**Background**

A fisheries research group maps seabed habitat from its survey ship. Its present sonar covers too little ground per ship day. It needs a towed long-range side-scan sonar vehicle, built once for its own surveys and looked after by its own technicians.

**Goals**

- Survey at up to 12 knots and down to 200 m, sealed to IP68.
- Work at 180 kHz over a swath of up to 1.5 km, with an along-track beam of 0.2° or less.
- Pull the cable down with up to 11 kN at 12 knots. The pull is matched to each survey.
- Let the ship correct pitch and roll under tow. The last setting holds if power fails.
- Give access to all electronics on deck without disturbing the side-scan arrays.

**Constraints**

- Volume: one vehicle.
- It travels in a container: at most 4.0 m long and 2.3 m wide, with the cable off. The deck crane allows 600 kg.
- Tow cable: armoured, 15 mm across, with copper and one fibre. It supplies 375 V DC and 600 W. Its working pull is 15 kN, and it may lead up to 70° forward of vertical.
- The group supplies eight sonar staves, 680 × 54 × 16 mm, four a side, looking 20° down. It also supplies an echosounder (130 mm across), a multibeam head (200 × 120 mm), an altimeter and an optical sensor (70 mm each), all looking down, and two transponders.
- On a flat deck, sensor faces stay at least 10 mm clear.
- Cost aim: 120,000 USD for mechanical parts and assembly, without sonars and electronics.
- The maker is a marine prototype shop. In house or through regular suppliers it has casting, machining, moulding, welding, printing, sheet work, forging, extrusion, forming, coating and board assembly, but no laminating.

---

**What the tow asks for**

At 12 knots (6.17 m/s) the flow's pressure is ½ × 1025 × 6.17² = 19.5 kPa. The wanted 11 kN, 2 to 3 kN of weight in water and some 3.5 kN of drag (19.5 kPa on a drag area I put at 0.18 m²) add up to about 14 kN, so I design the load path for the cable's full 15 kN. Steered to 70° forward, that is 14.1 kN along the vehicle and 5.1 kN up. At 200 m the sea presses with 2 MPa. The moving seals get 3 MPa.

**1. The arrays set the length**

At 180 kHz a wave is 8.3 mm long. Four staves at 750 mm pitch span 2930 mm, which gives 8.3/2930 = 0.16°. The staves must also lie in one line, so each side gets one 3000 mm rail, folded from 4 mm 316 to a channel that opens outward. Milled PVC carriers fill the channel and tilt the staves 20° down. A round hull with arrays hung outside would need a second straight beam for the same job. The 70 mm gaps between staves raise the side lobes, which I accept.

**2. Two slim housings, so the tow can pass between them**

One big housing would force the cable's pull to go round it. Two tubes, 190 mm across and 24 mm apart, let a 20 mm pylon stand between them. Each houses the sonar of its own side.

- The tubes are 6 mm 316. Hoop stress is 2 × 95/6 = 32 MPa. A long tube buckles near 2E(t/D)³/(1 − ν²) = 14 MPa.
- They are too long for our lathe, so short turned collars with the seal bores are welded on.
- Five bought band clamps hold each housing on HDPE saddles. A welded key stops it from sliding or turning.

**3. A wing for the downward pull, set by hand**

Dead weight can't give 11 kN within 600 kg, so a wing pulls down. With 1900 mm span and 569 mm chord it needs a lift coefficient of 11,000/(19,500 × 1.08) = 0.52. The span also leaves room in the container.

- The spar lies 143 mm behind the nose, a quarter of the chord, so the lift puts little moment on the angle setting.
- The centre bay cuts the skins back to a narrow strip at the trailing edge, so I count on the spar alone for the bending there: 2.35 kN m at the tow head's face, on a 76 × 8 mm tube of 6061 gives 89 MPa.
- The skins are 4 mm 5052, about 18 kg. In steel they would weigh about 53 kg.
- A motor for the angle would cost a fourth drive and seal for something that changes once a survey. Instead a jack screw sets it between 1.5° nose up and 12° nose down, and an M16 bolt clamps it. At 130 N m the bolt squeezes with about 41 kN. Two faces at a friction of 0.15 and 290 mm radius hold 3.6 kN m.

**4. From cable to rails**

The armour is potted in a cone. A bulkhead with two O-rings keeps water from the splices below. A fork turns on a 30 mm pin: 15,000/(2 × 707) = 11 MPa in shear, and about 49 MPa in bending, a tenth more at its set screw's seat. The lug is milled from the solid, so no weld carries the pull there.

At 70° forward the pull tips the pylon: 14.1 kN × 0.45 m above its gussets, over 0.30 m, puts 21 kN on each of the two members at its ends, and the upward pull brings the aft one to 24 kN. Beside their cable holes only 36 mm of height is left, so these two are 10 mm thick, and the other nine 6 mm. In shear that is 12,000/(36 × 10) = 33 MPa; the bending round the holes isn't worked out yet. Level gussets take the forward pull straight into the rails.

**5. A ring tail with a flap**

A cross of fins would put one fin under the belly, where it meets the deck. A ring of 6 mm sheet stays above it and has no free tips. At 5° of yaw its upper sides see about 19.5 kPa × 0.23 m² × 0.2 = 0.9 kN. Two 10 mm stays lead that to a post on the frame.

**6. Three equal actuators for pitch and roll**

A flap in the tail's roof trims pitch, and two tabs at the wing tips trim roll. One sealed unit serves all three, so there is one design and one kind of spare. It has a 31 N m gearmotor with a brake, which holds when power fails.

| | Needed at 12 knots | Available |
|---|---|---|
| Flap, full throw | 2100 N × 47 mm (pressure at 40% of chord) = 99 N m | 31 × 3.95 = 122 N m |
| Tab | 19.5 kPa × 0.0257 m² × 0.6 × 39 mm = 11.7 N m | 13 N m rated, 24 peak |

The flap's linkage gears 2.4:1 in the middle and 3.95:1 or more at the ends, where the load is highest. Each shaft runs behind a wiper and two spring-energised PTFE seals, on a track of tungsten carbide. At 3 MPa the sea pushes the 15 mm shaft in with 530 N, which a collar passes to the rear bearing.

**7. Covers without a laminating shop**

Laminated fairings would have to be bought in with their moulds. Vacuum-formed ASA needs one tool, which nose and stern share, and that serves the cost aim. The nose's tongue spans 104 mm from its root to its screws: 0.0195 × 104²/8 = 26 N mm per mm, or 2.5 MPa in an 8 mm wall. Forming thins the sheet, so its gauge must be chosen to leave 8 mm there. A 4 mm wall would see 10 MPa, about all that ASA bears for long, and more at the root's corners.

**8. Deck, corrosion and power**

- The vehicle stands on two HDPE runners 14 mm high. Rubber-faced hoops at bow and stern fend it off the ship's side.
- Stainless screws join aluminium to steel throughout, so nine zinc anodes are fitted.
- Transmitters, drives and boards can together ask 15.7 A at 48 V. The converter could give 12.5 A, but its own loss would then take its draw to 600/0.9 = 667 W, past the cable's 600 W. So its current limit is set to 11 A, which draws 11 × 48/0.9 = 587 W and leaves 13 W for the input filter. The 90% efficiency is to be confirmed. A 44 mF bank covers the other 4.7 A for 9 ms per volt of sag. Between bursts the demand is 9.3 A, which leaves 1.7 A to refill the bank.
- Leads run in the trough between the housings and through grommets in the cross members.

**Making, for one vehicle**

- Frame, ribs, skins, tail and levers: laser-cut, then folded, rolled or tapped. No tooling.
- Collars, caps, termination and actuators: turned, each seal bore in one chucking.
- Tow head, tow lug and array carriers: milled.
- Saddles: routed. Runners and spars: sawn from stock.
- Tabs and transponder cradles: printed in PA12.
- Bought: gearmotors, seals, bearings, band clamps, rod ends, wet-mate connectors.

**Assembly and service**

1. Weld and paint the frame. Bolt on skids, anodes, saddles and cradles.
2. Wire each tray on its bow cap, slide it in, and close and test the housing.
3. Lower the housings on their saddles and close the bands.
4. Fit the flap's drive, lower tail, arrays, belly plates and runners.
5. Build the wing round the tow head, lower it on the pylon and set its angle.
6. Fit the aft fairing, upper tail, stays and transponders.
7. Pin on the termination, plug in the leads, fit the nose and trim in water.

To reach the trays, only the nose comes off. Every housing plug lies under it, and each tray draws out forward with its cap.

**Check against the brief**

| Target | Verdict |
|---|---|
| 4.0 × 2.3 m | Met: 3.42 × 1.92 m |
| 600 kg | Planned at 500 kg, by my tally of pieces. To be weighed |
| 0.2° beam | 0.16° from the array's length, with the beams focused; to be tested |
| 1.5 km swath | To be tested. At 12 knots the vehicle moves 6.2 m in the 1 s between pings; whether the beams can cover that at every range is to be worked out. If not, such wide swaths need a slower tow |
| 11 kN at 12 knots | To be tested |
| 15 kN, to 70° forward | To be proof-loaded, once the stress round the pylon members' cable holes is known; watch them |
| 200 m, IP68 | To be pressure-tested, actuators included |
| 375 V, 600 W | 587 W by the sum above, with the converter limited to 11 A and 90% efficient. To be tested with all drives working during a burst |
| Pitch and roll from the ship | To be tested; the tabs have only a tenth in hand at rated torque, before the seals' drag. If that uses it up, the drivers' 13 N m setting must rise |
| Setting holds without power | Brakes fitted; to be tested |
| Electronics reached with arrays in place | Met for the trays, under the nose, and the flap's drive, under the aft fairing. The tabs' drives leave the arrays alone too, but need the wing partly dismantled: skins off and a rib slid aside |
| 10 mm off the deck | 14 mm with new runners, 11 mm when they are worn to their screw heads. That leaves 1 mm for the belly plates' sag under the sensors; to be calculated with the plastic's creep, then measured. If it is more, the runners must be higher |
| 120,000 USD | Not costed; prices and hours must be added up before release. One forming tool, hand-set wing and bought clamps serve it |

Still open: the nose tongue's root corners may craze and need a look after the first tows. Before the tool is made, find the stress at their 35 mm radius, and enlarge it or thicken the wall if ASA can't bear it. The tow fork is narrow, and relies on the vehicle rolling into line with the cable; the side load on fork, lug and pylon when it doesn't is still to be calculated. The tow pin would be better in duplex steel, so a supplier must be asked for one. A lead block in the bow brings the centre of mass under the pin, and its weight is settled in the water.

design.py (build123d, millimetres) builds the pieces and their assembly, and ends with product, the parts list, where each made piece names the folder of its shop programs. Its other words: bodies: what moves as one, the first standing still; joins: how the copies of a body hold; joints: a tree, each at 0 in the pose drawn; stops: copies that meet at the end of a range; loops: pins that close a linkage; cables: drawn only; order: each copy with the way it comes from, and how far; show: about six seconds of the product at work; yearly: how many are made in a year; spec: the ratings, loads, sizes and flows of such a product; drives: what moves each axis; tolerances: datums, sizes and fits that matter, by piece. Part 1 of 5:

FILE: design.py
"""Towed long-range side-scan sonar vehicle. x runs aft from the tow pin, port is -y, the runners stand on z = 0."""
import math
from copy import copy
from functools import cache

from build123d import *


# ---- Fasteners (ISO, A4 stainless), by thread size
PITCH = {3: 0.5, 4: 0.7, 5: 0.8, 6: 1, 8: 1.25, 10: 1.5, 12: 1.75, 16: 2, 20: 2.5}
CLEAR = {3: 3.4, 4: 4.5, 5: 5.5, 6: 6.6, 8: 9, 10: 11, 12: 13.5, 16: 17.5}
CAP_HEAD = {3: 5.5, 4: 7, 5: 8.5, 6: 10, 8: 13, 10: 16, 12: 18}
BUTTON_HEAD = {5: 9.5, 6: 10.5}
SUNK_HEAD = 2.24  # ISO 10642, times the thread size
HEX_HEAD = {10: 6.4, 16: 10}
FLATS = {5: 8, 6: 10, 8: 13, 10: 16, 16: 24, 20: 30}
NUT_HEIGHT = {5: (4.7, 6.2), 6: (5.2, 7), 8: (6.8, 9.2), 10: (8.4, 11.4), 16: (14.8, 19.6), 20: (18, 24)}
THIN_NUT, CLINCH_NUT = 5, (8.7, 0.9, 11, 4)  # height of the M10; shank and body of the M6
WASHER = {5: (5.3, 10, 1), 6: (6.4, 12, 1.6), 8: (8.4, 16, 1.6), 10: (10.5, 20, 2), 16: (17, 30, 3), 20: (21, 37, 3)}
PORT_D, PORT_PITCH, PORT_DRILL, PORT_DEEP = 12.7, 1.27, 11.45, 14  # 1/2-20 UNF connector port
SHIM_T = 1  # acetal, which keeps aluminium and stainless plates from forming a crevice

# ---- Frame
RAIL_X0, RAIL_X1, RAIL_T, RAIL_BEND = -1495, 1505, 4, 5
BELLY_T, DECK_Z, WEB_Y, BILGE_Y, DECK_Y = 8, 112, 121, 168, 203
RUNNER_W, RUNNER_H, RUNNER_Y, RUNNER_RAMP, RUNNER_SUNK = 36, 14, 149, 55, 3
BILGE_Z = RUNNER_H + BELLY_T
MEMBER_T, MEMBER_WAY, MEMBER_WAY_Y, MEMBER_WAY_Z = 6, 54, 86, 64
FORE_KEEL_X, PYLON_X, AFT_KEEL_X, POST_X, MOUNT_X = (-1017, -693), (-140, 150), (473, 687), (693, 850), (1260, 1380)  # each stands between two cross members
PYLON_MEMBER_T = 10
PYLON_MEMBER_X = (PYLON_X[0] - PYLON_MEMBER_T / 2, PYLON_X[1] + PYLON_MEMBER_T / 2)
MEMBER_X = sorted({RAIL_X0 + MEMBER_T / 2, RAIL_X1 - MEMBER_T / 2, *PYLON_MEMBER_X,
                   *(x + side * MEMBER_T / 2 for span in (FORE_KEEL_X, AFT_KEEL_X, POST_X, MOUNT_X) for x, side in zip(span, (-1, 1)))})
FOOT_Z, KEEL_T, PYLON_T, PYLON_LEG = 28, 8, 20, 75
GUSSET_Z, GUSSET_WINDOW, GUSSET_SNIPE, POST_RISE_X, POST_WINDOW = 97, (130, 56), 10, 770, 50
BELLY_L, BELLY_SCREW_X, RUNNER_SCREW_X, DRAIN_X = 1000, 350, (-450, -150, 150, 450), (150, 450)
SOUNDER_X, SOUNDER_D, SOUNDER_H = -1385, 130, 70
MULTIBEAM_X, MULTIBEAM_SIZE = -1165, (200, 120, 80)
ALTIMETER_X, OPTICAL_X, PROBE_D, PROBE_H = -830, 310, 70, 90
SENSOR_LIP, SENSOR_FLANGE = 20, 12
ANODE_SIZE, ANODE_MEMBERS, ANODE_THREAD = (25, 40, 40), ((2, 1), (6, 1)), 16
TRIM_SIZE = (50, 200, 55)  # brings the centre of mass under the tow pin

# ---- Side-scan arrays
ARRAY_COUNT, ARRAY_GAP, ARRAY_DIP = 4, 2, 20
ARRAY_PITCH = (RAIL_X1 - RAIL_X0) / ARRAY_COUNT
ARRAY_X = [RAIL_X0 + (i + 0.5) * ARRAY_PITCH for i in range(ARRAY_COUNT)]
ARRAY_Z0, ARRAY_Z1, ARRAY_MID = 27, 107, 60
ARRAY_REBATES = ((187, 96), (157, 34))  # room for the nuts on both flanges of the rail
ARRAY_SCREW_X, ARRAY_SCREW_SEAT, ARRAY_SEAT_D, ARRAY_SLOT, ARRAY_PORT_DEEP = 356, 38, 18, (52, 26), 50
SPLICE_X, SPLICE_SIZE, SPLICE_SCREW_X = -1290, (80, 28, 50), 25
STAVE_L, STAVE_W, STAVE_T, STAVE_R = 680, 54, 16, 7
POTTING, END_POTTING = 0.3, 0.8  # room beside a stave and at each of its ends, which the potting fills

# ---- Skids and bow handle
SKID_W, SKID_R, SKID_FLAT, SKID_Z, SKID_TIP = 150, 276, 100, 300, 10
SKID_T, FACING_T, CHEEK_T, CHEEK_H, CHEEK_WEB_Y = 4, 6, 6, 32, 108
SKID_BOLT_Y, SKID_BOLT_Z, FACING_SCREW_X, FACING_SCREW_ANGLE = 45, (44, 92), 45, 17
HANDLE_D, HANDLE_L, HANDLE_OUT, SPACER_D = 20, 150, 100, 20

# ---- Pressure housings, saddles and bands
HULL_R, HULL_WALL, HULL_L, HULL_X, HULL_Y, HULL_Z = 95, 6, 1890, -115, 107, 230
COLLAR_L, COLLAR_LAND, SEAL_R = 110, 50, 83  # welded seal collars, since the lathe is too short for the tube
CAP_FLANGE, CAP_SPIGOT, CAP_SCREW_R, CAP_SCREWS, CAP_FLAT = 25, 32, 89, 6, 93
CAP_CORD, CAP_GROOVE, CAP_GROOVE_Z, CAP_PLAY, CAP_POCKET = 3.5, (2.7, 4.5), (-37, -47), 0.1, (70, 35)
CAP_DOWEL, CAP_DOWEL_ANGLE, DOWEL_SLIP, CAP_EARTH_Z = (5, 20), 210, 0.05, 9
CAP_PORTS, VENT_AT = ((17, 58), (-17, 58), (51, 26), (17, 26), (-17, 26), (51, -8), (17, -8), (-17, -8), (-51, -8)), (-51, 26)  # inboard and up
KEY_X, KEY_Y, KEY_T, KEY_W, KEY_TONGUE, KEY_PLAY = -100, 90, 10, 46, 30, 0.2
BAND_X, BAND_W, BAND_T, BAND_WRAP = (-615, -200, 215, 410, 750), 25, 0.8, 25
BAND_LOOP_R, BAND_LOOPS, BAND_NUT = 6.5, (14, 52), (58, 64, 70, 74)  # from where the band leaves the tube: its loops; disc springs, nut and tip of its T-bolt
SADDLE_T, SADDLE_BOSS, SADDLE_Y, SADDLE_TOP, BOSS_R, BOSS_Z = 24, 26, 178, 152, 20, 115
SADDLE_BOLT_Y, SADDLE_SEAT_Z, SADDLE_BORE, SADDLE_SLEEVE = 150, 126, 17, (12, 1.5)

# ---- Electronics
TRAY_Y, TRAY_Z, TRAY_LIP, TRAY_T, TRAY_BEND = 66, -35, 27, 3, 4
TRAY_X0, TRAY_X1 = CAP_SPIGOT - HULL_L / 2, 645  # the tray is bolted to the bow cap, and draws out with it and all its wiring
TRAY_FOOT_T, TRAY_SCREW_Y, TRAY_FOOT_BOLT, TRAY_FOOT_DOWEL = 20, 45, (54, -47), (38, -64)
SHOE_X, SHOE_T, SHOE_Y, SHOE_LIFT = (-432, 212, 635), 12, 55, 9
HEAT_BAR, HEAT_SCREW_X, HEAT_SCREW_Y = (230, 70, 35), (-790, -690), 20
MODULE_X, MODULE_SIZE, MODULE_HOLE, MODULE_BASE = (-740, -535, -330, 530), (190, 104), (80, 42), 8
BOARD_X, BOARD_SIZE, BOARD_HOLE, BOARD_T, STANDOFF_D, STANDOFF_H = (-110, 105, 320), (180, 100), (84, 44), 2, 4.2, 12
HUB_PLUGS = ((-78, 0), (-58, -36), (-58, 36), (-58, 12), (-58, -12), (78, 0), (-78, 24), (-78, -24))  # on the power and the control board: aft, and inboard
SONAR_PLUGS = {"staves": (-78, 0), "supply": (-78, 30), "echoes": (78, -26), "receiver": (78, 0), "bursts": (78, 26), "digitiser": (78, 0)}
HOP_Z, WIRE_Z, WIRE_SIDE = 36, 46, (60, 20)

# ---- Fairings; the shop lays no glass fibre, so they are formed from sheet
HOOD_Y, HOOD_TOP, HOOD_R, BROW_R, HOOD_DRAFT, SKIRT_Z = 216, 348, 92, 160, 3, 160
HOOD_WALL = 8  # heavy gauge, since the nose bears the flow's pressure for a whole tow
NOSE_X, STERN_X, HOOD_LAP = -1651, 1600, 35
NOSE_L, STERN_L = HULL_X - HULL_L / 2 + HOOD_LAP - NOSE_X, STERN_X - HULL_X - HULL_L / 2 + HOOD_LAP
TONGUE_Y, TONGUE_Z, TONGUE_R, TONGUE_SCREW, TONGUE_NOTCH, TONGUE_SPACER = 118, 16, 35, (78, 56), 26, (16, 4.5)
HOOD_SCREW_Z, HOOD_SCREW_X, BRACKET_X, BRACKET_W, BRACKET_T, BRACKET_FOOT_Y = 200, 43, (-1328, 1020), 116, 6, 168
LATCH_W, LATCH_POST, LATCH_REACH, LATCH_BASE, LATCH_Z, LATCH_NOTCH = 32, 18, 72, 10, 358, (36, 28)
LUG_SIZE, LUG_BACK, LUG_SCREW_Y = (22, 34, 20), 45, 11
TEE_X, TEE_BAR, TEE_TROUGH, TEE_RIM, TEE_FLOOR, TEE_SCREW_Y = -1405, (38, 184, 18), (168, 66, 36), 3, 4, 65
HATCH_X, HATCH_SIZE, HATCH_LAP, HATCH_SLOT_X, HATCH_SLOT, NUT_STRIP_T = 1378, (136, 232, 3), 16, 1368, 32, 5
STERN_NOTCH, STERN_SCREW_X = (90, 162), 1180

# ---- Wing; its sizes count from the main spar
WING_Z, WING_RIG, HALF_SPAN, BAY_Y, BAY_X = 445, 1.5, 950, 53, 348
WING_RANGE = 13.5  # from the rigged angle to 12 degrees nose down
NOSE_R, NOSE_BACK, SKIN_T = 56, 87, 4
WING_LEGS = [(NOSE_R, 78), 28, (250, 12), 6, (1520, 13.8), 40]
EDGE_LAP, SEAM_GAP, SEAM_W, SEAM_T, SEAM_SCREW, EDGE_SCREW_ANGLE = 5, 0.4, 25, 6, 15, 35
RIB_T, RIB_PITCH, RIB_COUNT = 12, 213, 5
RIB_Y = [HALF_SPAN - RIB_T / 2 - RIB_PITCH * i for i in range(RIB_COUNT)][::-1]
SKIN_SCREW_X, TRAIL_SCREW_X, TRAIL_X, TRAIL_BAR, RIB_END_X = (-62, 24, 111, 199, 287), 371, 426, (76, 36), 346
VENT_X, VENT_D, ACCESS_D, ACCESS_AT = -14, 9, 18, ((97, 166), (301, 215))
SPAR_D, SPAR_WALL, REAR_SPAR_X, REAR_SPAR_D, REAR_SPAR_WALL, SPAR_PLAY = 76, 8, 258, 30, 4, 0.5
RIB_WAY_X, RIB_WAY_D = 104, 70
PLATE_T, PLATE_MARGIN, PLATE_H, PLATE_SCREWS = 5, 2, 96, ((-75, 0), (48, 40), (48, -40), (288, 0))
PLATE_DRAINS = ((0, 18, 12), (REAR_SPAR_X, 7, 7))  # in pairs at the spars: place, half pitch and diameter
JACK_X, JACK_Z, JACK_BAR, JACK_L, JACK_SCREW_X, JACK_THREAD, JACK_ANODE_Y = 142, -34, (30, 16), 70, 8, 15, 45
LOCK_X, LOCK_Z, LOCK_EAR, LOCK_SLEEVE_D, LOCK_SLOT, LOCK_RIM, LOCK_NOTCH_X = 280, -75, 22, 44, 17, 28, 246
TAB_X, TAB_R, TAB_CUT_X, TAB_PIN_Y, ROD_D, ROD_Y0, ROD_BUSH = 322, 26, 310, 70, 14, 20, (16, 22, 1)
TAB_RANGE, TAB_DRIVE_X, LEVER_R, LINK_T, LINK_W, PIN_D = 20, 190, 34, 8, 20, 4
TAB_PIN_L, LEVER_BORE, PRINT_PLAY, TAB_GAP, ROD_SPACER = 50, ROD_D + 0.05, 0.3, 0.6, (20, 2.5)

# ---- Tow head, pivot and termination
HEAD_Y, HEAD_X0, HEAD_X1, HEAD_R, HEAD_Z0, HEAD_SLOT_Z = 50, -75, 90, 55, -120, -55
HEAD_BOLT_X, HEAD_BOLT_Z, HEAD_BUSH_D, HEAD_BUSH_FLANGE, HEAD_BUSH_L, HEAD_ANODE_Z = (-46, 8, 62), -92, 84, 94, 45, -22
TOW_PLATE, TOW_SCREW_X, TOW_SCREW_Y, TOW_THREAD = (158, 100, 16), 62, (-34, 0, 34), 26
TOW_Z, TOW_LEAN, TOW_SWING, LUG_STOP, LUG_ROOT = 550, -2, (-70, 15), (18, 26), 9
TOW_PIN_D, TOW_BUSH_D, TOW_BUSH_FLANGE, EYE_R, EYE_T = 30, 36, (52, 2), 32, 24
PIN_TAIL, PIN_SEAT, SPLIT_PIN = 38, (8.5, 12.5), (4, 30)  # beyond its shoulder; diameter and floor of the set screw's seat; diameter and place of the split pin
FORK_R, FORK_X, FORK_Y, FORK_SLOT, FORK_FLOOR = 38, 31, 32, 28.6, 36
NECK_R, NECK_Z, BARREL_R, BARREL_Z, SEAM_Z, SOCKET_Z, BOOT_Z, BOOT_R = 30, (46, 58), 59, 122, 295, 539, 609, 43
JOINT_R, JOINT_THREAD, JOINT_PITCH, JOINT_STEPS, JOINT_CORD = 45, 98, 2, (12, 30, 55, 74), 2.5  # M98 x 2, and a seal bore beyond it
JOINT_LOCK_Z, JOINT_GROOVE_Z, SMALL_GROOVE, BARREL_BORE = 50, 67, (1.9, 3.5), 84
CHAMBER_R, CHAMBER_Z, WELL_R, WELL_Z, LEAD_Z, LEAD_ANGLE, LEAD_SEAT = 40, 194, 25, 104, 104, 22, (22, 1.5)
CONE_R, CONE_L, TOW_CABLE_D, CORE_D, BOOT_SPIGOT = (31, 15), 90, 15, 8, (25, 22)
BULKHEAD_R, BULKHEAD_T, BULKHEAD_CUP, BULKHEAD_GROOVES, BULKHEAD_SCREW_R, BULKHEAD_EARTH_R = 41, 20, (24, 45), (14, 22), 36.5, 16.5
BOOT_SHAPE = ((42, 0), (23, 85), (11, 171))
PUCK_X, PUCK_Z, PUCK_D, PUCK_H = -268, 288, 44, 38

# ---- Ring tail
TAIL_X, TAIL_CHORD, TAIL_T, TAIL_BEND = 1387.5, 395, 6, 9
ROOF_Y, ROOF_Z, CHINE_Z, UPPER_SLOPE, LOWER_SLOPE = 272, 813, 520, 58, 50
TAIL_LEG_Y, TAIL_FOOT_Y, TAIL_FOOT_Z, PANEL_SHORT = 229, 128, 150, 5
STRIP_T, STRIP_BEND, STRIP_LEG, STRIP_ROW, STRIP_PITCH, STRIP_SCREWS = 3, 4, 42, 26, 85, 5
ROOF_LEG, ROOF_STRIP_ROW = 29, 17
BLOCK_X, BLOCK_L, BLOCK_W, BLOCK_BOLT_X, BLOCK_BOLT_Y, TAIL_ANODE = (1225, 1470), 432, 60, 16, (140, 179), (1350, 180)
PAD_SIZE, PAD_DOWN, PAD_INSET = (215, 270, 20), 195, 22
STAY_D, TIE_D, PUSHROD_D, ROD_THREAD, WRAP_D, WRAP_PITCH = 10, 14, 12, 32, 3, 70
STAY_X, STAY_UP, STAY_FOOT, STAY_BAR, STAY_BAR_Z, STAY_BAR_SCREW_X = 1239, 66, (820, 62), (60, 156, 12), 328, 16
STAY_FORK, STAY_PIN, STAY_SLOT, STAY_BOLT = (32, 28, 41), (10.2, 30), (14.2, 14), 10  # diameter, flats and height; hole and height; width and floor; thread
END_HEAD, END_WIDE, END_SHANK, END_L, END_ENGAGE = (28, 10.5), 14, 15, 43, 17  # ISO 12240-4, female M10
FLAP_X, FLAP_SIZE, FLAP_GAP, FLAP_RANGE = 1386, (280, 424), 3, 20
HINGE_X, KNUCKLE, KNUCKLE_SCREWS, KNUCKLE_GAP, HINGE_PIN = 1311, (16, 46, 14), (24, 38), 0.3, (8, 30, 12)
PILLOW, PILLOW_SCREW_X, HINGE_BORE = (38, 24), 12, 8.1
FLAP_SLOT = (7, 46, 18)
HORN_X, HORN_Z, HORN_SCREW_X, HORN_R, HORN_SPARE_X = 1478, 780, 12, 13, (-60, -36)
FLAP_DRIVE, FLAP_CRANK_R, FLAP_CRANK_ANGLE, FLAP_RATIO = (1320, 240), 70, -10, 2.4  # the linkage gears down further toward full throw
FLAP_STOP, STOP_R, STOP_POST, STOP_ARM = 20.5, 44, (20, 4.5), 8  # the flap's angle at its stops

# ---- Actuator; z runs along its shaft from the mounting face
CAN_R, CAN_MOUTH_R, CAN_BORE_R, CAN_FLOOR, CAN_END, CAN_PORT_R = 42, 38.5, 37, -130, -143, 29
CAN_SCREW_Z, CAN_STEP_Z, CAN_GROOVE_Z = -14, -19.5, (-27, -33.5)
ACT_FLANGE, ACT_SPIGOT, ACT_NOSE_R, ACT_NOSE_L, ACT_SCREW_R = -8, -38, 22, 40, 29
BEARING, BEARING_SHOULDER = (15, 32, 9), (13.5, 14)  # 6002, and radius and place of its shoulder
WIPER, LIP_SEAL, INNER_SEAL = (30, 7), (25, 7), (20, 4.5)  # bore and width: a DIN 3760 seat, and PTFE rotary seals of the metric sections 5 and 2.5
SEAL_LEAD, SEAL_ROOM, SEAL_GAP = (0.5, 1.4), 0.5, 0.15  # a seat's 20 degree lead-in, a seal's end room, and the gap round the shaft behind its heel
SEAL_GRIP, WIPER_GRIP = 0.04, 0.15  # how far they are drawn into bore and shaft
BACKING_T, BACKING_PLAY, BACKING_CHAMFER = 2.5, 0.04, 0.5
TRACK_COAT, TRACK_LAND = 0.08, 3  # the shaft's carbide as lapped, and the bare steel between it and the square
MOTOR_D, MOTOR_L, MOTOR_REAR, MOTOR_PILOT, MOTOR_SCREW_R = 70, 50, (44, 36), 2, 31
FLAP_TORQUE, TAB_TORQUE, MOTOR_SPEED = (31, 40), (13, 24), 160  # rated and peak N m, to which the drivers are set; degrees a second
SQUARE, SQUARE_L, CRANK_Z, CRANK_T, CRANK_HUB, CRANK_TIP = 12, 14, 48, 12, 15, 11
CRANK_SQUARE, MOTOR_SQUARE = SQUARE - 0.06, SQUARE - 0.14  # the shaft's ends: a close fit in the crank, and a floating one in the gearmotor's socket
FLAT_BAND, SHAFT_THREAD = 0.015, 13  # the flats of shaft and cranks are held to plus or minus this band

# ---- Transponders; the bow one's x runs aft from its face
BEACON_AT, BEACON_TILT, BEACON_RANGE = (-1050, 0, 490), 20, 10
BEACON_R, BEACON_FLARE, BEACON_L, BEACON_CAP = 44, (51, 105), 395, 35
BEACON_BANDS, BEACON_WRAPS, WRAP_T, CLIP_W, CLIP_T = (132, 240, 335), ((108, 156), (278, 316)), 1, 13, 0.8
CRADLE_W, CRADLE_UNDER, CRADLE_SPAN, CRADLE_PIVOT, PIVOT_EAR, PIVOT_BORE = 44, 22, (62, 348), (300, -70), 13, 8.1
STRUT_T, STRUT_BOLTS, STRUT_BOLT_Z, STRUT_CLAMP, STRUT_W, STRUT_SPACER = 5, (75, 97), -56, (86, -100), 32, (22, 5)
AFT_BEACON_X, AFT_BEACON_Z, AFT_BEACON_R, AFT_BEACON_L, AFT_BEACON_HEAD = 470, 383, 38, 290, 65
AFT_BANDS, AFT_CRADLE_SPAN, AFT_CRADLE_BOLTS, AFT_BOLT_Z = (40, 255), (22, 272), (110, 180), -50

# ---- Bought connectors and fittings
SOCKET_HEX, SOCKET_L, PLUG_L, PENETRATOR_H, ELBOW_H, ELBOW_Z, ELBOW_L = 8, 28, 58, 18, 18, 11, 30
LEAD_D, THICK_LEAD_D, STAVE_LEAD_D, WIRE_D = 7, 10, 6, 4
INLET_H, GROMMET_LIP, BUSH_PRESS = 26, 4, 0.04
EARTH_LUG, RAIL_EARTH_X = (11, 1, 12, 13), 912
TERMINAL_H, TERMINAL_X, BALL_R = 22, 81, 9.5


# ================================================================ Drawing aids
X, Y, Z = Vector(1, 0, 0), Vector(0, 1, 0), Vector(0, 0, 1)
SIDES = (-1, 1)  # port, starboard
ON_BASE = (Align.CENTER, Align.CENTER, Align.MIN)


def sin(degrees):
    return math.sin(math.radians(degrees))


def cos(degrees):
    return math.cos(math.radians(degrees))


def tan(degrees):
    return math.tan(math.radians(degrees))


def polar(radius, degrees, centre=(0, 0)):
    return centre[0] + radius * cos(degrees), centre[1] + radius * sin(degrees)


def spot(point, normal=Z, across=None):
    """A place on a face, with z pointing out of it."""
    return Location(Plane(origin=point, x_dir=across, z_dir=normal))


def below(places, depth):
    return [place * Pos(0, 0, -depth) for place in places]


def behind(places, depth):
    """The same places on the far side of the work, where a nut sits."""
    return [place * Rot(180, 0, 0) for place in below(places, depth)]


def corners(x, y, z=0, normal=Z):
    return [spot((i * x, j * y, z), normal) for i in SIDES for j in SIDES]


def ring(radius, count, z=0, start=0, normal=Z):
    return [spot((*polar(radius, start + 360 * i / count), z), normal) for i in range(count)]


def closed(runs):
    """The face inside runs (start, middle or None, end) that straight lines join."""
    edges = []
    for (start, middle, end), following in zip(runs, [*runs[1:], runs[0]]):
        if middle is not None:
            edges.append(Edge.make_three_point_arc(start, middle, end))
        elif math.dist(start, end) > 1e-6:
            edges.append(Edge.make_line(start, end))
        if math.dist(end, following[0]) > 1e-6:
            edges.append(Edge.make_line(end, following[0]))
    face = Face(Wire(edges))
    return face if face.normal_at().Z > 0 else -face


def dot(a, b):
    return (a, b), None, (a, b)


def bow(centre, radius, start, end):
    return tuple(polar(radius, angle, centre) for angle in (start, (start + end) / 2, end))


def outline(points):
    """A polygon; a corner (a, b, radius) is rounded."""
    runs = []
    for before, point, after in zip([points[-1], *points], points, [*points[1:], points[0]]):
        here = Vector(*point[:2])
        if len(point) == 2:
            runs.append(dot(*point))
            continue
        u, v = ((Vector(*other[:2]) - here).normalized() for other in (before, after))
        half, radius = u.get_angle(v) / 2, point[2]
        steps = (u * (radius / tan(half)), (u + v).normalized() * (radius / sin(half) - radius), v * (radius / tan(half)))
        runs.append(tuple(((here + step).X, (here + step).Y) for step in steps))
    return closed(runs)


def both_sides(points):
    """An outline from its right half."""
    return [*points, *((-point[0], *point[1:]) for point in points[::-1])]


def strap(a, radius_a, b, radius_b):
    """Two round ends and their tangents."""
    heading = math.degrees(math.atan2(b[1] - a[1], b[0] - a[0]))
    spread = math.degrees(math.acos((radius_a - radius_b) / math.dist(a, b)))
    return closed([bow(a, radius_a, heading + spread, heading + 360 - spread), bow(b, radius_b, heading - spread, heading + spread)])


def arc_slot(centre, radius, start, end, width):
    half = width / 2
    return closed([bow(centre, radius + half, start, end), bow(polar(radius, end, centre), half, end, end + 180),
                   bow(centre, radius - half, end, start), bow(polar(radius, start, centre), half, start + 180, start + 360)])


def spun(profile):
    """The solid of a profile [(radius, z), ...] about z."""
    return Solid.revolve(Plane.XZ * outline(profile), 360, Axis.Z)


def sink(places, profile):
    cutter = spun(profile)
    with Locations(*places):
        add(cutter, mode=Mode.SUBTRACT)


def drill(places, d, depth, sunk=0, blind=False):
    """Plain holes; sunk is the diameter of a 90 degree countersink, and a blind hole ends in the drill's point."""
    r = d / 2
    mouth = [(sunk / 2 + 1, 1), (r, r - sunk / 2)] if sunk else [(r, 1)]
    sink(places, [(0, 1), *mouth, (r, -depth), (0, -depth - blind * r / tan(59))])


def clear(places, size, depth, sunk=False):
    """Clearance holes through a wall of that depth."""
    drill(places, CLEAR[size], depth + 1, sunk * SUNK_HEAD * size)


def tap(places, size, depth, through=False):
    """Tapped holes; a blind one is drilled three pitches deeper than its thread."""
    if through:
        return drill(places, size, depth + 1)
    core, end = (size - PITCH[size]) / 2, -depth - 3 * PITCH[size]
    sink(places, [(0, 1), (size / 2, 1), (size / 2, -depth), (core, -depth), (core, end), (0, end - core / tan(59))])


def port(places, depth):
    """Connector ports, open behind the thread for the leads."""
    sink(places, [(0, 3), (PORT_D / 2, 3), (PORT_D / 2, -PORT_DEEP), (PORT_DRILL / 2, -PORT_DEEP), (PORT_DRILL / 2, -depth), (0, -depth - PORT_DRILL / 2 / tan(59))])


class Fold:
    """The section of a bent sheet along one of its faces. A leg is a length or (radius, angle); positive angles turn left, and the metal lies on the left."""

    def __init__(self, plane, start, heading, legs, t):
        self.plane, self.t, self.legs, self.length = plane, t, [], 0
        for leg in legs:
            length, turn = (leg[0] * math.radians(abs(leg[1])), leg[1]) if isinstance(leg, tuple) else (leg, 0)
            self.legs.append((self.length, length, start, heading, turn))
            self.length += length
            start, heading = self.at(self.length), heading + turn

    @classmethod
    def through(cls, points, radius, t):
        """A section across x through corner points (y, z), bent to one inside radius."""
        headings = [math.degrees(math.atan2(b[1] - a[1], b[0] - a[0])) for a, b in zip(points, points[1:])]
        turns = [(b - a + 180) % 360 - 180 for a, b in zip(headings, headings[1:])]
        bends = [(radius + t * (turn > 0), turn) for turn in turns]
        setbacks = [0, *(r * tan(abs(turn) / 2) for r, turn in bends), 0]
        flats = [math.dist(a, b) - p - q for a, b, p, q in zip(points, points[1:], setbacks, setbacks[1:])]
        return cls(Plane.YZ, points[0], headings[0], [*(leg for pair in zip(flats, bends) for leg in pair), flats[-1]], t)

    def mirrored(self):
        """The same section on the other side."""
        twin = copy(self)
        twin.plane = Plane((0, 0, 0), -self.plane.x_dir, -self.plane.z_dir)
        return twin

    def leg(self, s):
        return next((leg for leg in self.legs if s <= leg[0] + leg[1]), self.legs[-1])

    def heading(self, s):
        begin, length, _, heading, turn = self.leg(s)
        return heading + turn * (s - begin) / length

    def at(self, s, depth=0):
        """The point s along the face and depth into the metal."""
        begin, length, start, heading, turn = self.leg(s)
        if not turn:
            return polar(depth, heading + 90, polar(s - begin, heading, start))
        radius = length / math.radians(turn)
        return polar(radius - depth, self.heading(s) - 90, polar(radius, heading + 90, start))

    def runs(self, s0, s1, depth):
        spans = [(max(s0, begin), min(s1, begin + length), turn) for begin, length, _, _, turn in self.legs]
        return [(self.at(a, depth), self.at((a + b) / 2, depth) if turn else None, self.at(b, depth)) for a, b, turn in spans if b - a > 1e-6]

    def face(self, s0=0, s1=None, offset=0):
        s1 = self.length if s1 is None else s1
        back = [run[::-1] for run in self.runs(s0, s1, self.t)[::-1]]
        return self.plane.offset(offset) * closed(self.runs(s0, s1, 0) + back)

    def spot(self, s, offset, depth=0):
        """A place on the face, or depth under it, looking out of that face."""
        normal = self.plane.x_dir * cos(self.heading(s) - 90) + self.plane.y_dir * sin(self.heading(s) - 90)
        return spot(self.plane.from_local_coords((*self.at(s, depth), offset)), normal, self.plane.z_dir)

    def where(self, a):
        """How far along a section that only advances reaches the coordinate a."""
        low, high = 0, self.length
        while high - low > 1e-6:
            middle = (low + high) / 2
            low, high = (middle, high) if self.at(middle)[0] < a else (low, middle)
        return low


# ================================================================ Frame, arrays and skids
RAIL_FOLD = Fold.through([(DECK_Y, DECK_Z), (WEB_Y, DECK_Z), (WEB_Y, BILGE_Z), (BILGE_Y, BILGE_Z)], RAIL_BEND, RAIL_T)
RAIL_MIDDLE = (RAIL_X0 + RAIL_X1) / 2
BELLY_X = [RAIL_X0 + (i + 0.5) * BELLY_L for i in range(3)]
BELLY_SCREWS = corners(BELLY_SCREW_X, RUNNER_Y, 0, -Z)
RUNNER_SCREWS = [spot((middle + x - RAIL_MIDDLE, 0, RUNNER_SUNK), -Z) for middle in BELLY_X for x in RUNNER_SCREW_X]
BELLY_NUTS = [Pos(middle + x, RUNNER_Y, BILGE_Z + RAIL_T) for middle in BELLY_X for x in (-BELLY_SCREW_X, *RUNNER_SCREW_X, BELLY_SCREW_X)]
SADDLE_BOLT_X = -SADDLE_BOSS / 2 - SADDLE_T / 2
TAIL_BOLTS = [(x + side * BLOCK_BOLT_X, y) for x in BLOCK_X for side in SIDES for y in BLOCK_BOLT_Y]
SPLICE_SCREWS = [spot((SPLICE_X + side * SPLICE_SCREW_X, WEB_Y + RAIL_T, ARRAY_MID), Y) for side in SIDES]
RAIL_EARTH = spot((RAIL_EARTH_X, HULL_Y + CAP_SCREW_R / 2, DECK_Z), Z, -X)
SKID_BOLTS = [(side * SKID_BOLT_Y, z) for z in SKID_BOLT_Z for side in SIDES]


@cache
def make_starboard_rail():
    with BuildPart() as rail:
        extrude(RAIL_FOLD.face(offset=RAIL_X0), RAIL_X1 - RAIL_X0, X)
        clear([spot((x + side * ARRAY_SCREW_X, WEB_Y, ARRAY_MID), -Y) for x in ARRAY_X for side in SIDES], 8, RAIL_T)
        with BuildSketch(Plane.XZ.offset(-WEB_Y)):  # each array's connector passes one of these
            with Locations(*[(x - ELBOW_L / 3, ARRAY_MID) for x in ARRAY_X]):
                SlotOverall(*ARRAY_SLOT)
        extrude(amount=-RAIL_T, mode=Mode.SUBTRACT)
        clear(SPLICE_SCREWS, 5, RAIL_T, sunk=True)
        clear([spot((x + SADDLE_BOLT_X, SADDLE_BOLT_Y, DECK_Z)) for x in BAND_X], 8, RAIL_T)
        clear([spot((x, y, DECK_Z)) for x, y in TAIL_BOLTS], 8, RAIL_T)
        drill(BELLY_NUTS, CLINCH_NUT[0], RAIL_T + 1)
        clear([RAIL_EARTH], 6, RAIL_T)
    return rail.part


def make_port_rail():
    with BuildPart() as rail:
        add(make_starboard_rail().mirror(Plane.XZ))
    return rail.part


def member_section():
    with BuildSketch() as section:
        with Locations((0, (BILGE_Z + DECK_Z) / 2)):
            Rectangle(2 * WEB_Y, DECK_Z - BILGE_Z)
        with Locations(*[(side * MEMBER_WAY_Y, MEMBER_WAY_Z) for side in SIDES]):
            Circle(MEMBER_WAY / 2, mode=Mode.SUBTRACT)
    return section.sketch


def make_cross_member():
    with BuildPart() as member:
        with BuildSketch(Plane.YZ):
            add(member_section())
            with Locations(*SKID_BOLTS):
                Circle(CLEAR[10] / 2, mode=Mode.SUBTRACT)
        extrude(amount=MEMBER_T / 2, both=True)
    return member.part


def make_pylon_member():
    """A thick cross member at each end of the pylon, which leads the tow's pull past the cable ways into the rails"""
    with BuildPart() as member:
        with BuildSketch(Plane.YZ):
            add(member_section())
        extrude(amount=PYLON_MEMBER_T / 2, both=True)
    return member.part


def make_pylon_gusset():
    """Leads the tow's fore-and-aft pull from the pylon straight into a rail; its slot takes the key of a housing"""
    (x0, x1), y0, y1, snipe = PYLON_X, PYLON_T / 2, WEB_Y, GUSSET_SNIPE
    with BuildPart() as gusset:
        with BuildSketch():
            Polygon((x0 + snipe, y0), (x1 - snipe, y0), (x1, y0 + snipe), (x1, y1 - snipe), (x1 - snipe, y1), (x0 + snipe, y1), (x0, y1 - snipe), (x0, y0 + snipe), align=None)
            with Locations(((x0 + x1) / 2, (y0 + y1) / 2)):
                SlotOverall(*GUSSET_WINDOW, mode=Mode.SUBTRACT)
            with Locations((KEY_X, KEY_Y)):
                Rectangle(KEY_T + KEY_PLAY, KEY_TONGUE + KEY_PLAY, mode=Mode.SUBTRACT)
        extrude(amount=MEMBER_T / 2, both=True)
    return gusset.part


PYLON_TOP = WING_Z + HEAD_SLOT_Z - 2
LOCK_R = math.hypot(LOCK_X, LOCK_Z)
LOCK_ANGLE = math.degrees(math.atan2(LOCK_Z, LOCK_X)) - WING_RIG


def make_pylon():
    """Carries the tow head between the housings; the wing's jack screw stands on its top, its horn locks the wing and its arm holds the depth sensor."""
    (x0, x1), pivot, top = PYLON_X, (0, WING_Z), PYLON_TOP
    low, high = LOCK_ANGLE - 6, LOCK_ANGLE + WING_RANGE + 5
    arm_x, arm_z, waist = PUCK_X - PUCK_D / 2, PUCK_Z - 24, 250
    play = math.degrees((LOCK_SLOT - 16) / 2 / LOCK_R)
    with BuildPart() as pylon:
        with BuildSketch(Plane.XZ):
            add(closed([dot(x0, FOOT_Z), dot(x1, FOOT_Z), dot(x1, waist), bow(pivot, LOCK_R + LOCK_RIM, low, high),
                        bow(pivot, LOCK_R - LOCK_RIM, high, LOCK_ANGLE), dot(JACK_X + 50, top - 45), dot(JACK_X + 20, top), dot(HEAD_X0, top),
                        dot(x0, PUCK_Z), dot(arm_x, PUCK_Z), dot(arm_x, arm_z), dot(x0, arm_z)]))
            add(arc_slot(pivot, LOCK_R, LOCK_ANGLE + play, LOCK_ANGLE + WING_RANGE - play, LOCK_SLOT), mode=Mode.SUBTRACT)
            with Locations(((x0 + x1) / 2, (FOOT_Z + waist + 50) / 2)):
                RectangleRounded(x1 - x0 - 2 * PYLON_LEG, waist - 50, 40, mode=Mode.SUBTRACT)
        extrude(amount=PYLON_T / 2, both=True)
        clear([spot((x, -PYLON_T / 2, WING_Z + HEAD_BOLT_Z), -Y) for x in HEAD_BOLT_X], 16, PYLON_T)
        tap([spot((PUCK_X, 0, PUCK_Z))], 8, 12)
    return pylon.part


BEACON = Pos(BEACON_AT) * Rot(0, BEACON_TILT, 0)
BEACON_PIVOT, BEACON_CLAMP = ((BEACON * Pos(x, 0, z)).position for x, z in (CRADLE_PIVOT, STRUT_CLAMP))
KEEL_LEG, KEEL_ARCH_Z = 40, 260


def keel_arch(x0, x1):
    return [(x1, FOOT_Z), (x1 - KEEL_LEG, FOOT_Z), (x1 - KEEL_LEG, KEEL_ARCH_Z, 40), (x0 + KEEL_LEG, KEEL_ARCH_Z, 40), (x0 + KEEL_LEG, FOOT_Z), (x0, FOOT_Z)]


def make_fore_keel():
    """Rises between the housings to the bow transponder's pivot and clamp."""
    (x0, x1), pivot, clamp = FORE_KEEL_X, BEACON_PIVOT, BEACON_CLAMP
    with BuildPart() as keel:
        with BuildSketch(Plane.XZ):
            add(outline([*keel_arch(x0, x1), (x0, clamp.Z + 16, 10), (clamp.X + 50, clamp.Z + 16), (pivot.X - 30, pivot.Z), (pivot.X + 4, pivot.Z - 6), (x1, KEEL_ARCH_Z + 16)]))
            with Locations((pivot.X, pivot.Z)):
                Circle(PIVOT_EAR)
        extrude(amount=KEEL_T / 2, both=True)
        drill([spot(pivot - Y * KEEL_T / 2, -Y)], PIVOT_BORE, KEEL_T + 1)
        clear([spot(clamp - Y * KEEL_T / 2, -Y)], 10, KEEL_T)
    return keel.part


def make_aft_keel():
    """Carries the aft transponder's cradle."""
    (x0, x1), bolt_z, back = AFT_KEEL_X, AFT_BEACON_Z + AFT_BOLT_Z, 314
    tongue = [AFT_BEACON_X + x + side * 18 for x, side in zip(AFT_CRADLE_BOLTS, SIDES)]
    with BuildPart() as keel:
        with BuildSketch(Plane.XZ):
            add(outline([*keel_arch(x0, x1), (x0, back, 20), (tongue[0], back), (tongue[0], bolt_z + 8), (tongue[1], bolt_z + 8), (tongue[1], back), (x1, back, 10)]))
        extrude(amount=KEEL_T / 2, both=True)
        clear([spot((AFT_BEACON_X + x, -KEEL_T / 2, bolt_z), -Y) for x in AFT_CRADLE_BOLTS], 6, KEEL_T)
    return keel.part


STAY_BAR_AT = Pos(STAY_FOOT[0], 0, STAY_BAR_Z)
STAY_BAR_SCREWS = [spot((side * STAY_BAR_SCREW_X, 0, STAY_BAR[2])) for side in SIDES]


def make_stay_post():
    """Rises between the housings, and takes the tail's side load from the stays into a cross member"""
    (x0, x1), shelf = POST_X, DECK_Z - MEMBER_T
    with BuildPart() as post:
        with BuildSketch(Plane.XZ):
            add(outline([(x0, FOOT_Z), (x1, FOOT_Z), (x1, STAY_BAR_Z), (STAY_FOOT[0] - STAY_BAR[0] / 2, STAY_BAR_Z), (POST_RISE_X, shelf, 10), (x0, shelf)]))
            with Locations(((x0 + POST_RISE_X) / 2 + 10, (FOOT_Z + shelf) / 2)):
                Circle(POST_WINDOW / 2, mode=Mode.SUBTRACT)
        extrude(amount=PYLON_T / 2, both=True)
        tap([STAY_BAR_AT * place for place in below(STAY_BAR_SCREWS, STAY_BAR[2])], 10, 21)
    return post.part


def make_stay_bar():
    length, width, t = STAY_BAR
    with BuildPart() as bar:
        with BuildSketch():
            add(outline(both_sides([(STAY_FORK[0] / 2, -width / 2, 8), (length / 2, -PYLON_T, 8), (length / 2, PYLON_T, 8), (STAY_FORK[0] / 2, width / 2, 8)])))
        extrude(amount=t)
        clear([spot((0, side * STAY_FOOT[1], t)) for side in SIDES], STAY_BOLT, t)
        clear(STAY_BAR_SCREWS, 10, t, sunk=True)
    return bar.part


HINGE_Z = ROOF_Z + KNUCKLE[2] / 2
PUSH_L = math.dist(polar(FLAP_CRANK_R, FLAP_CRANK_ANGLE, FLAP_DRIVE), (HORN_X, HORN_Z))


def crank_turn(flap):
    """How far the crank has turned when the flap's trailing edge is that many degrees up."""
    arm_x, arm_z = HORN_X - HINGE_X, HORN_Z - HINGE_Z
    x, z = polar(math.hypot(arm_x, arm_z), math.degrees(math.atan2(arm_z, arm_x)) + flap, (HINGE_X - FLAP_DRIVE[0], HINGE_Z - FLAP_DRIVE[1]))
    reach = math.hypot(x, z)
    return math.degrees(math.atan2(z, x) - math.acos((FLAP_CRANK_R ** 2 + reach ** 2 - PUSH_L ** 2) / (2 * FLAP_CRANK_R * reach))) - FLAP_CRANK_ANGLE


ACT_SCREWS = ring(ACT_SCREW_R, 4, RIB_T, 45)
PUSH_Y = END_WIDE / 2 + WASHER[10][2]
FLAP_ACTUATOR = spot((FLAP_DRIVE[0], CRANK_Z - PUSH_Y, FLAP_DRIVE[1]), -Y, (cos(FLAP_CRANK_ANGLE), 0, sin(FLAP_CRANK_ANGLE)))
MOUNT_SLOT = FLAP_CRANK_ANGLE + 45
MOUNT_SCREWS = [FLAP_ACTUATOR * place for place in ACT_SCREWS[1:]]
STOP_REACH = math.degrees(math.asin((STOP_ARM + STOP_POST[0] / 2) / STOP_R))
STOP_POSTS = [FLAP_ACTUATOR * Pos(*polar(STOP_R, 180 + crank_turn(side * FLAP_STOP) + side * STOP_REACH), RIB_T) for side in SIDES]
STOP_L = CRANK_Z + CRANK_T - RIB_T


def make_actuator_mount():
    """Holds the flap's actuator in the stern, in a slot that it lifts out of, and the crank's two stops"""
    (x0, x1), seat, horn = MOUNT_X, ACT_NOSE_R + 0.3, STOP_R + STOP_POST[0] / 2
    at = lambda along, across: polar(across, MOUNT_SLOT + 90, polar(along, MOUNT_SLOT, FLAP_DRIVE))
    home = Pos(0, -FLAP_ACTUATOR.position.Y, 0)
    with BuildPart() as mount:
        with BuildSketch(Plane.XZ):
            add(outline([(x0, FOOT_Z), (x1, FOOT_Z), (x1, DECK_Z), (*at(20, -CAN_R), 8), at(20, 0), at(CAN_R, 0), (*at(CAN_R, horn), 12), (*at(-10, horn), 20), (x0, FLAP_DRIVE[1], 20)]))
            add(strap(FLAP_DRIVE, seat, at(CAN_R, 0), seat), mode=Mode.SUBTRACT)
            with Locations(((x0 + x1) / 2, DECK_Z - 5)):
                SlotOverall(110, 60, rotation=90, mode=Mode.SUBTRACT)
        extrude(amount=RIB_T)
        clear([home * place for place in MOUNT_SCREWS], 6, RIB_T)
        tap([home * place for place in STOP_POSTS], 10, RIB_T, through=True)
    return mount.part


def make_stop_post():
    d, wall = STOP_POST
    return sleeve(d, d - 2 * wall, STOP_L)


RUNNER_SECTION = (-RUNNER_W / 2, RUNNER_H), (0, 0), (RUNNER_W / 2, RUNNER_H)
RUNNER_SINK_D = SUNK_HEAD * 6 + 2 * RUNNER_SUNK


def make_runner():
    """A round-backed wear strip along each edge of the belly: the vehicle stands and slides on these two, with its sensors clear of the deck."""
    half = (RAIL_X1 - RAIL_X0) / 2
    with BuildPart() as runner:
        extrude(Plane.YZ * closed([RUNNER_SECTION]), half, X, both=True)
        for end in SIDES:
            split(bisect_by=Plane((end * half, 0, RUNNER_H), z_dir=(end * cos(RUNNER_RAMP), 0, -sin(RUNNER_RAMP))), keep=Keep.BOTTOM)
        drill(below(RUNNER_SCREWS, -RUNNER_SUNK), CLEAR[6], RUNNER_H + 1, RUNNER_SINK_D)
    return runner.part


def round_sensor_screws(d):
    return ring((d + SENSOR_LIP) / 2, 4, 0, 45, -Z)


MULTIBEAM_SCREWS = corners((MULTIBEAM_SIZE[0] + SENSOR_LIP) / 2, MULTIBEAM_SIZE[1] / 3, 0, -Z)

def belly_plate(middle, rounds=(), oblongs=()):
    """A black plate under the rails, with windows for the sensors that look down; four slots drain it."""
    with BuildPart() as plate:
        with BuildSketch():
            Rectangle(BELLY_L - 2, 2 * BILGE_Y)
            for x, d in rounds:
                with Locations((x - middle, 0)):
                    Circle(d / 2 + 0.5, mode=Mode.SUBTRACT)
            for x in oblongs:
                with Locations((x - middle, 0)):
                    RectangleRounded(MULTIBEAM_SIZE[0] + 1, MULTIBEAM_SIZE[1] + 1, 10, mode=Mode.SUBTRACT)
            with Locations(*[(x, side * MEMBER_WAY_Y) for x in DRAIN_X for side in SIDES]):
                SlotOverall(60, 12, mode=Mode.SUBTRACT)
        extrude(amount=BELLY_T)
        screws = [Pos(x - middle, 0, 0) * place for x, d in rounds for place in round_sensor_screws(d)]
        screws += [Pos(x - middle, 0, 0) * place for x in oblongs for place in MULTIBEAM_SCREWS]
        clear(BELLY_SCREWS + screws, 6, BELLY_T, sunk=True)
        clear([spot((x, side * RUNNER_Y, 0), -Z) for x in RUNNER_SCREW_X for side in SIDES], 6, BELLY_T)
    return plate.part


def make_fore_belly_plate():
    return belly_plate(BELLY_X[0], [(SOUNDER_X, SOUNDER_D), (ALTIMETER_X, PROBE_D)], [MULTIBEAM_X])


def make_mid_belly_plate():
    return belly_plate(BELLY_X[1], [(OPTICAL_X, PROBE_D)])


def make_aft_belly_plate():
    return belly_plate(BELLY_X[2])


ARRAY_BACK = WEB_Y + RAIL_T


def array_face_y(z):
    return BILGE_Y + (z - ARRAY_Z0) * tan(ARRAY_DIP)


ARRAY_FACE = spot((0, array_face_y(ARRAY_MID), ARRAY_MID), (0, cos(ARRAY_DIP), -sin(ARRAY_DIP)), X)
ARRAY_PORT = spot((0, ARRAY_BACK, ARRAY_MID), -Y)
ARRAY_SCREWS = [spot((side * ARRAY_SCREW_X, ARRAY_BACK + ARRAY_SCREW_SEAT, ARRAY_MID), Y) for side in SIDES]


def make_array_carrier():
    """Fills the rail's channel and points its stave 20 degrees down."""
    (top_y, top_z), (low_y, low_z) = ARRAY_REBATES
    with BuildPart() as carrier:
        with BuildSketch(Plane.YZ):
            Polygon((low_y, ARRAY_Z0), (BILGE_Y, ARRAY_Z0), (array_face_y(ARRAY_Z1), ARRAY_Z1), (top_y, ARRAY_Z1), (top_y, top_z),
                    (ARRAY_BACK, top_z), (ARRAY_BACK, low_z), (low_y, low_z), align=None)
        extrude(amount=(ARRAY_PITCH - ARRAY_GAP) / 2, both=True)
        with BuildSketch(Plane(ARRAY_FACE)):
            RectangleRounded(STAVE_L + 2 * END_POTTING, STAVE_W + 2 * POTTING, STAVE_R + POTTING)
        extrude(amount=-STAVE_T, mode=Mode.SUBTRACT)
        sink(ARRAY_SCREWS, [(0, 30), (ARRAY_SEAT_D / 2, 30), (ARRAY_SEAT_D / 2, 0), (CLEAR[8] / 2, 0), (CLEAR[8] / 2, -ARRAY_SCREW_SEAT - 1), (0, -ARRAY_SCREW_SEAT - 1)])
        port([ARRAY_PORT], ARRAY_PORT_DEEP)
    return carrier.part


def skid_fold(radius, t):
    return Fold(Plane.YZ, (-SKID_FLAT / 2 - radius, SKID_Z + SKID_TIP), -90, [SKID_TIP, (radius, 90), SKID_FLAT, (radius, 90), SKID_TIP], t)


SOLE_FOLD, FACING_FOLD = skid_fold(SKID_R, SKID_T), skid_fold(SKID_R + FACING_T, FACING_T)
FACING_SCREWS = [FACING_FOLD.spot(FACING_FOLD.length / 2 + side * (SKID_FLAT / 2 + (SKID_R + FACING_T) * math.radians(FACING_SCREW_ANGLE)), end * FACING_SCREW_X) for side in SIDES for end in SIDES]


def make_skid_sole():
    with BuildPart() as sole:
        extrude(SOLE_FOLD.face(), SKID_W / 2, X, both=True)
        clear(below(FACING_SCREWS, FACING_T), 6, SKID_T)
    return sole.part


def make_skid_facing():
    with BuildPart() as facing:
        extrude(FACING_FOLD.face(), SKID_W / 2, X, both=True)
        clear(FACING_SCREWS, 6, FACING_T)
    return facing.part


def make_skid_tip():
    """Closes each end of a skid's channel."""
    with BuildPart() as tip:
        with BuildSketch():
            with Locations((0, SKID_FLAT / 2 + SKID_R - (SKID_T + CHEEK_H) / 2)):
                RectangleRounded(SKID_W, SKID_T + CHEEK_H, 2)
        extrude(amount=SKID_T)
    return tip.part


TONGUE_WAY = Vector(-cos(HOOD_DRAFT), 0, sin(HOOD_DRAFT))
CHEEK_SCREWS = [spot((-CHEEK_T / 2, side * TONGUE_SCREW[0], TONGUE_SCREW[1]), TONGUE_WAY, Y) for side in SIDES]


def make_skid_cheek():
    with BuildPart() as cheek:
        with BuildSketch(Plane.YZ):
            add(Plane.YZ.to_local_coords(skid_fold(SKID_R - SKID_T, CHEEK_H).face()))
            add(outline(both_sides([(CHEEK_WEB_Y, SKID_BOLT_Z[0]), (CHEEK_WEB_Y, DECK_Z, 10)])))
            with Locations(*SKID_BOLTS):
                Circle(CLEAR[10] / 2, mode=Mode.SUBTRACT)
        extrude(amount=CHEEK_T / 2, both=True)
        tap(CHEEK_SCREWS, 6, CHEEK_T, through=True)
    return cheek.part


HANDLE_PROFILE = [(0, -HANDLE_L / 2), (HANDLE_D / 2 - 2, -HANDLE_L / 2), (HANDLE_D / 2, 2 - HANDLE_L / 2), (HANDLE_D / 2, HANDLE_L / 2 - 2), (HANDLE_D / 2 - 2, HANDLE_L / 2), (0, HANDLE_L / 2)]
HANDLE_FLAT = HANDLE_D / 2 - 3


def make_bow_handle():
    with BuildPart() as handle:
        with BuildSketch(Plane.XZ):
            Polygon(*HANDLE_PROFILE, align=None)
        revolve(axis=Axis.Z)
        with Locations(*[(face * (HANDLE_FLAT + HANDLE_D / 2), 0, side * SKID_BOLT_Y) for side in SIDES for face in SIDES]):
            Box(HANDLE_D, HANDLE_D, SPACER_D + 2, mode=Mode.SUBTRACT)
        clear([spot((HANDLE_FLAT, 0, side * SKID_BOLT_Y), X) for side in SIDES], 10, HANDLE_D)
    return handle.part


def sleeve(outside, inside, length):
    with BuildPart() as tube:
        with BuildSketch():
            Circle(outside / 2)
            Circle(inside / 2, mode=Mode.SUBTRACT)
        extrude(amount=length)
    return tube.part


def make_handle_spacer():
    return sleeve(SPACER_D, CLEAR[10], HANDLE_OUT)


# ================================================================ Pressure housings and what holds them
ABOUT = {-1: Rot(0, 0, 180), 1: Rot(0, 0, 0)}  # turns a starboard piece to its side
BOSS_DROP = HULL_Z - BOSS_Z - BOSS_R
BOSS_Y = (HULL_R - BOSS_R - BOSS_DROP * sin(BAND_WRAP)) / cos(BAND_WRAP)


def band_loop(grow=0):
    """The way of a band round its housing and the saddle's boss, about the housing's axis."""
    return closed([bow((0, 0), HULL_R + grow, -BAND_WRAP, 180 + BAND_WRAP), bow((-BOSS_Y, -BOSS_DROP), BOSS_R + grow, 180 + BAND_WRAP, 270),
                   bow((BOSS_Y, -BOSS_DROP), BOSS_R + grow, 270, 360 - BAND_WRAP)])


def make_twin_saddle():
    """A plate across the rails with a boss under each housing. The band closes round both, so that the plastic is only pressed."""
    with BuildPart() as saddle:
        with BuildSketch(Plane.YZ.offset(-SADDLE_BOSS / 2)):
            add(outline(both_sides([(SADDLE_Y, DECK_Z), (SADDLE_Y, SADDLE_TOP)])))
        extrude(amount=-SADDLE_T)
        with BuildSketch(Plane.YZ):
            with Locations(*[(side * HULL_Y, HULL_Z) for side in SIDES]):
                add(band_loop())
            Rectangle(4 * SADDLE_Y, 2 * SADDLE_TOP, mode=Mode.INTERSECT)
        extrude(amount=SADDLE_BOSS / 2, both=True)
        with Locations(*[(0, side * HULL_Y, HULL_Z) for side in SIDES]):
            Cylinder(HULL_R, 4 * SADDLE_BOSS, rotation=(0, 90, 0), mode=Mode.SUBTRACT)
        bore = SADDLE_SLEEVE[0] / 2 + 0.1
        sink([spot((SADDLE_BOLT_X, side * SADDLE_BOLT_Y, SADDLE_SEAT_Z)) for side in SIDES], [(0, 40), (SADDLE_BORE / 2, 40), (SADDLE_BORE / 2, 0), (bore, 0), (bore, -20), (0, -20)])
    return saddle.part


def make_saddle_sleeve():
    """Takes the bolt's pull off the plastic"""
    d, wall = SADDLE_SLEEVE
    return sleeve(d, d - 2 * wall, SADDLE_SEAT_Z - DECK_Z)


TUBE_L = HULL_L - 2 * COLLAR_L


def make_housing_tube():
    return sleeve(2 * HULL_R, 2 * (HULL_R - HULL_WALL), TUBE_L)


def make_housing_key():
    """Welded under a housing, about whose axis it is drawn. In the gusset's slot it stops the housing from sliding or turning"""
    shoulder, tip, lead = GUSSET_Z + MEMBER_T + 3 - HULL_Z, GUSSET_Z - 4 - HULL_Z, 3
    with BuildPart() as key:
        with BuildSketch(Plane.YZ):
            with Locations((KEY_Y - HULL_Y, 0)):
                add(outline(both_sides([(KEY_TONGUE / 2 - lead, tip), (KEY_TONGUE / 2, tip + lead), (KEY_TONGUE / 2, shoulder), (KEY_W / 2, shoulder), (KEY_W / 2, -HULL_R / 2)])))
            Circle(HULL_R, mode=Mode.SUBTRACT)
        extrude(amount=KEY_T / 2, both=True)
    return key.part


COLLAR_OUTSIDE = [(HULL_R - 0.5, 0), (HULL_R, -0.5), (HULL_R, -COLLAR_L)]
COLLAR_INSIDE = [(SEAL_R + 1.2, 0), (SEAL_R, -3.3), (SEAL_R, -COLLAR_LAND), (HULL_R - HULL_WALL, -COLLAR_L)]  # H8, with a 20 degree lead-in
CAP_SCREW_PLACES, CAP_JACKS = ring(CAP_SCREW_R, CAP_SCREWS), ring(CAP_SCREW_R, 3, 0, 180 / CAP_SCREWS)
CAP_DOWEL_AT = spot((*polar(CAP_SCREW_R, CAP_DOWEL_ANGLE), 0))


def make_seal_collar():
    """Its long taper keeps the butt weld's shrinkage from the seal bore, and is the ramp for the tray's shoes."""
    with BuildPart() as collar:
        add(turned(COLLAR_OUTSIDE, COLLAR_INSIDE))
        tap(CAP_SCREW_PLACES, 6, 13)
        drill([CAP_DOWEL_AT], CAP_DOWEL[0], CAP_DOWEL[1] / 2 + 2, blind=True)
    return collar.part


def groove(radius, z, depth, width):
    """Profile points of a groove, falling in z."""
    return [(radius, z + width / 2), (radius - depth, z + width / 2), (radius - depth, z - width / 2), (radius, z - width / 2)]


CAP_T, CAP_FIT_R = CAP_FLANGE + CAP_SPIGOT, SEAL_R - CAP_PLAY
CAP_PROFILE = [(0, 0), (HULL_R - 0.5, 0), (HULL_R, -0.5), (HULL_R, -CAP_FLANGE), (CAP_FIT_R, -CAP_FLANGE),
               *(point for z in CAP_GROOVE_Z for point in groove(CAP_FIT_R, z, *CAP_GROOVE)), (CAP_FIT_R, 1.5 - CAP_T), (CAP_FIT_R - 1.5, -CAP_T), (0, -CAP_T)]
LATCH_SCREWS = [spot((side * LATCH_W / 4, CAP_FLAT, -CAP_FLANGE / 2), Y) for side in SIDES]
FOOT_BOLTS, FOOT_DOWELS = ([spot((side * across, up, -CAP_T), -Z) for side in SIDES] for across, up in (TRAY_FOOT_BOLT, TRAY_FOOT_DOWEL))
CAP_EARTH = spot((0, CAP_EARTH_Z, -CAP_T), -Z, Y)
CAP = {end: spot((end * (HULL_L / 2 + CAP_FLANGE), 0, 0), X * end, Y * end) for end in SIDES}


def plain_cap():
    """Three fully threaded M6x50 from the tool kit, turned into the jacking holes, push a cap out of both its seals."""
    with BuildPart() as cap:
        add(turned(CAP_PROFILE))
        with Locations((0, CAP_FLAT, 0)):
            Box(HULL_R, HULL_R, 2 * CAP_T, align=(Align.CENTER, Align.MIN, Align.CENTER), mode=Mode.SUBTRACT)
        clear(CAP_SCREW_PLACES, 6, CAP_FLANGE)
        tap(CAP_JACKS, 6, CAP_FLANGE, through=True)
        tap(LATCH_SCREWS, 5, 12)
    return cap.part


def make_end_cap():
    """The bow cap, which carries the tray and every connector."""
    with BuildPart() as cap:
        add(plain_cap())
        port([spot((*at, 0)) for at in (*CAP_PORTS, VENT_AT)], CAP_T + 1)
        drill([CAP_DOWEL_AT], CAP_DOWEL[0] + DOWEL_SLIP, CAP_FLANGE + 1)
        tap([*FOOT_BOLTS, CAP_EARTH], 6, 12)
        drill(FOOT_DOWELS, CAP_DOWEL[0], CAP_DOWEL[1] / 2 + 2, blind=True)
    return cap.part


def make_blank_cap():
    radius, depth = CAP_POCKET
    with BuildPart() as cap:
        add(plain_cap())
        with Locations((0, 0, -CAP_T)):
            Cylinder(radius, depth, align=ON_BASE, mode=Mode.SUBTRACT)
    return cap.part


TRAY_FOLD = Fold.through(both_sides([(-TRAY_Y, TRAY_Z + TRAY_LIP), (-TRAY_Y, TRAY_Z)]), TRAY_BEND, TRAY_T)
TRAY_TOP, FOOT_X, HEAT_X = TRAY_Z + TRAY_T, TRAY_X0 + TRAY_FOOT_T / 2, TRAY_X0 + TRAY_FOOT_T
TRAY_SCREWS = [spot((x, side * TRAY_SCREW_Y, TRAY_TOP)) for x in (FOOT_X, *SHOE_X) for side in SIDES]
HEAT_SCREWS = [spot((x, side * HEAT_SCREW_Y, TRAY_TOP)) for x in HEAT_SCREW_X for side in SIDES]
HEAT_BOLTS = [spot((TRAY_X0, side * HEAT_SCREW_Y, TRAY_Z - HEAT_BAR[2] / 2), -X) for side in SIDES]
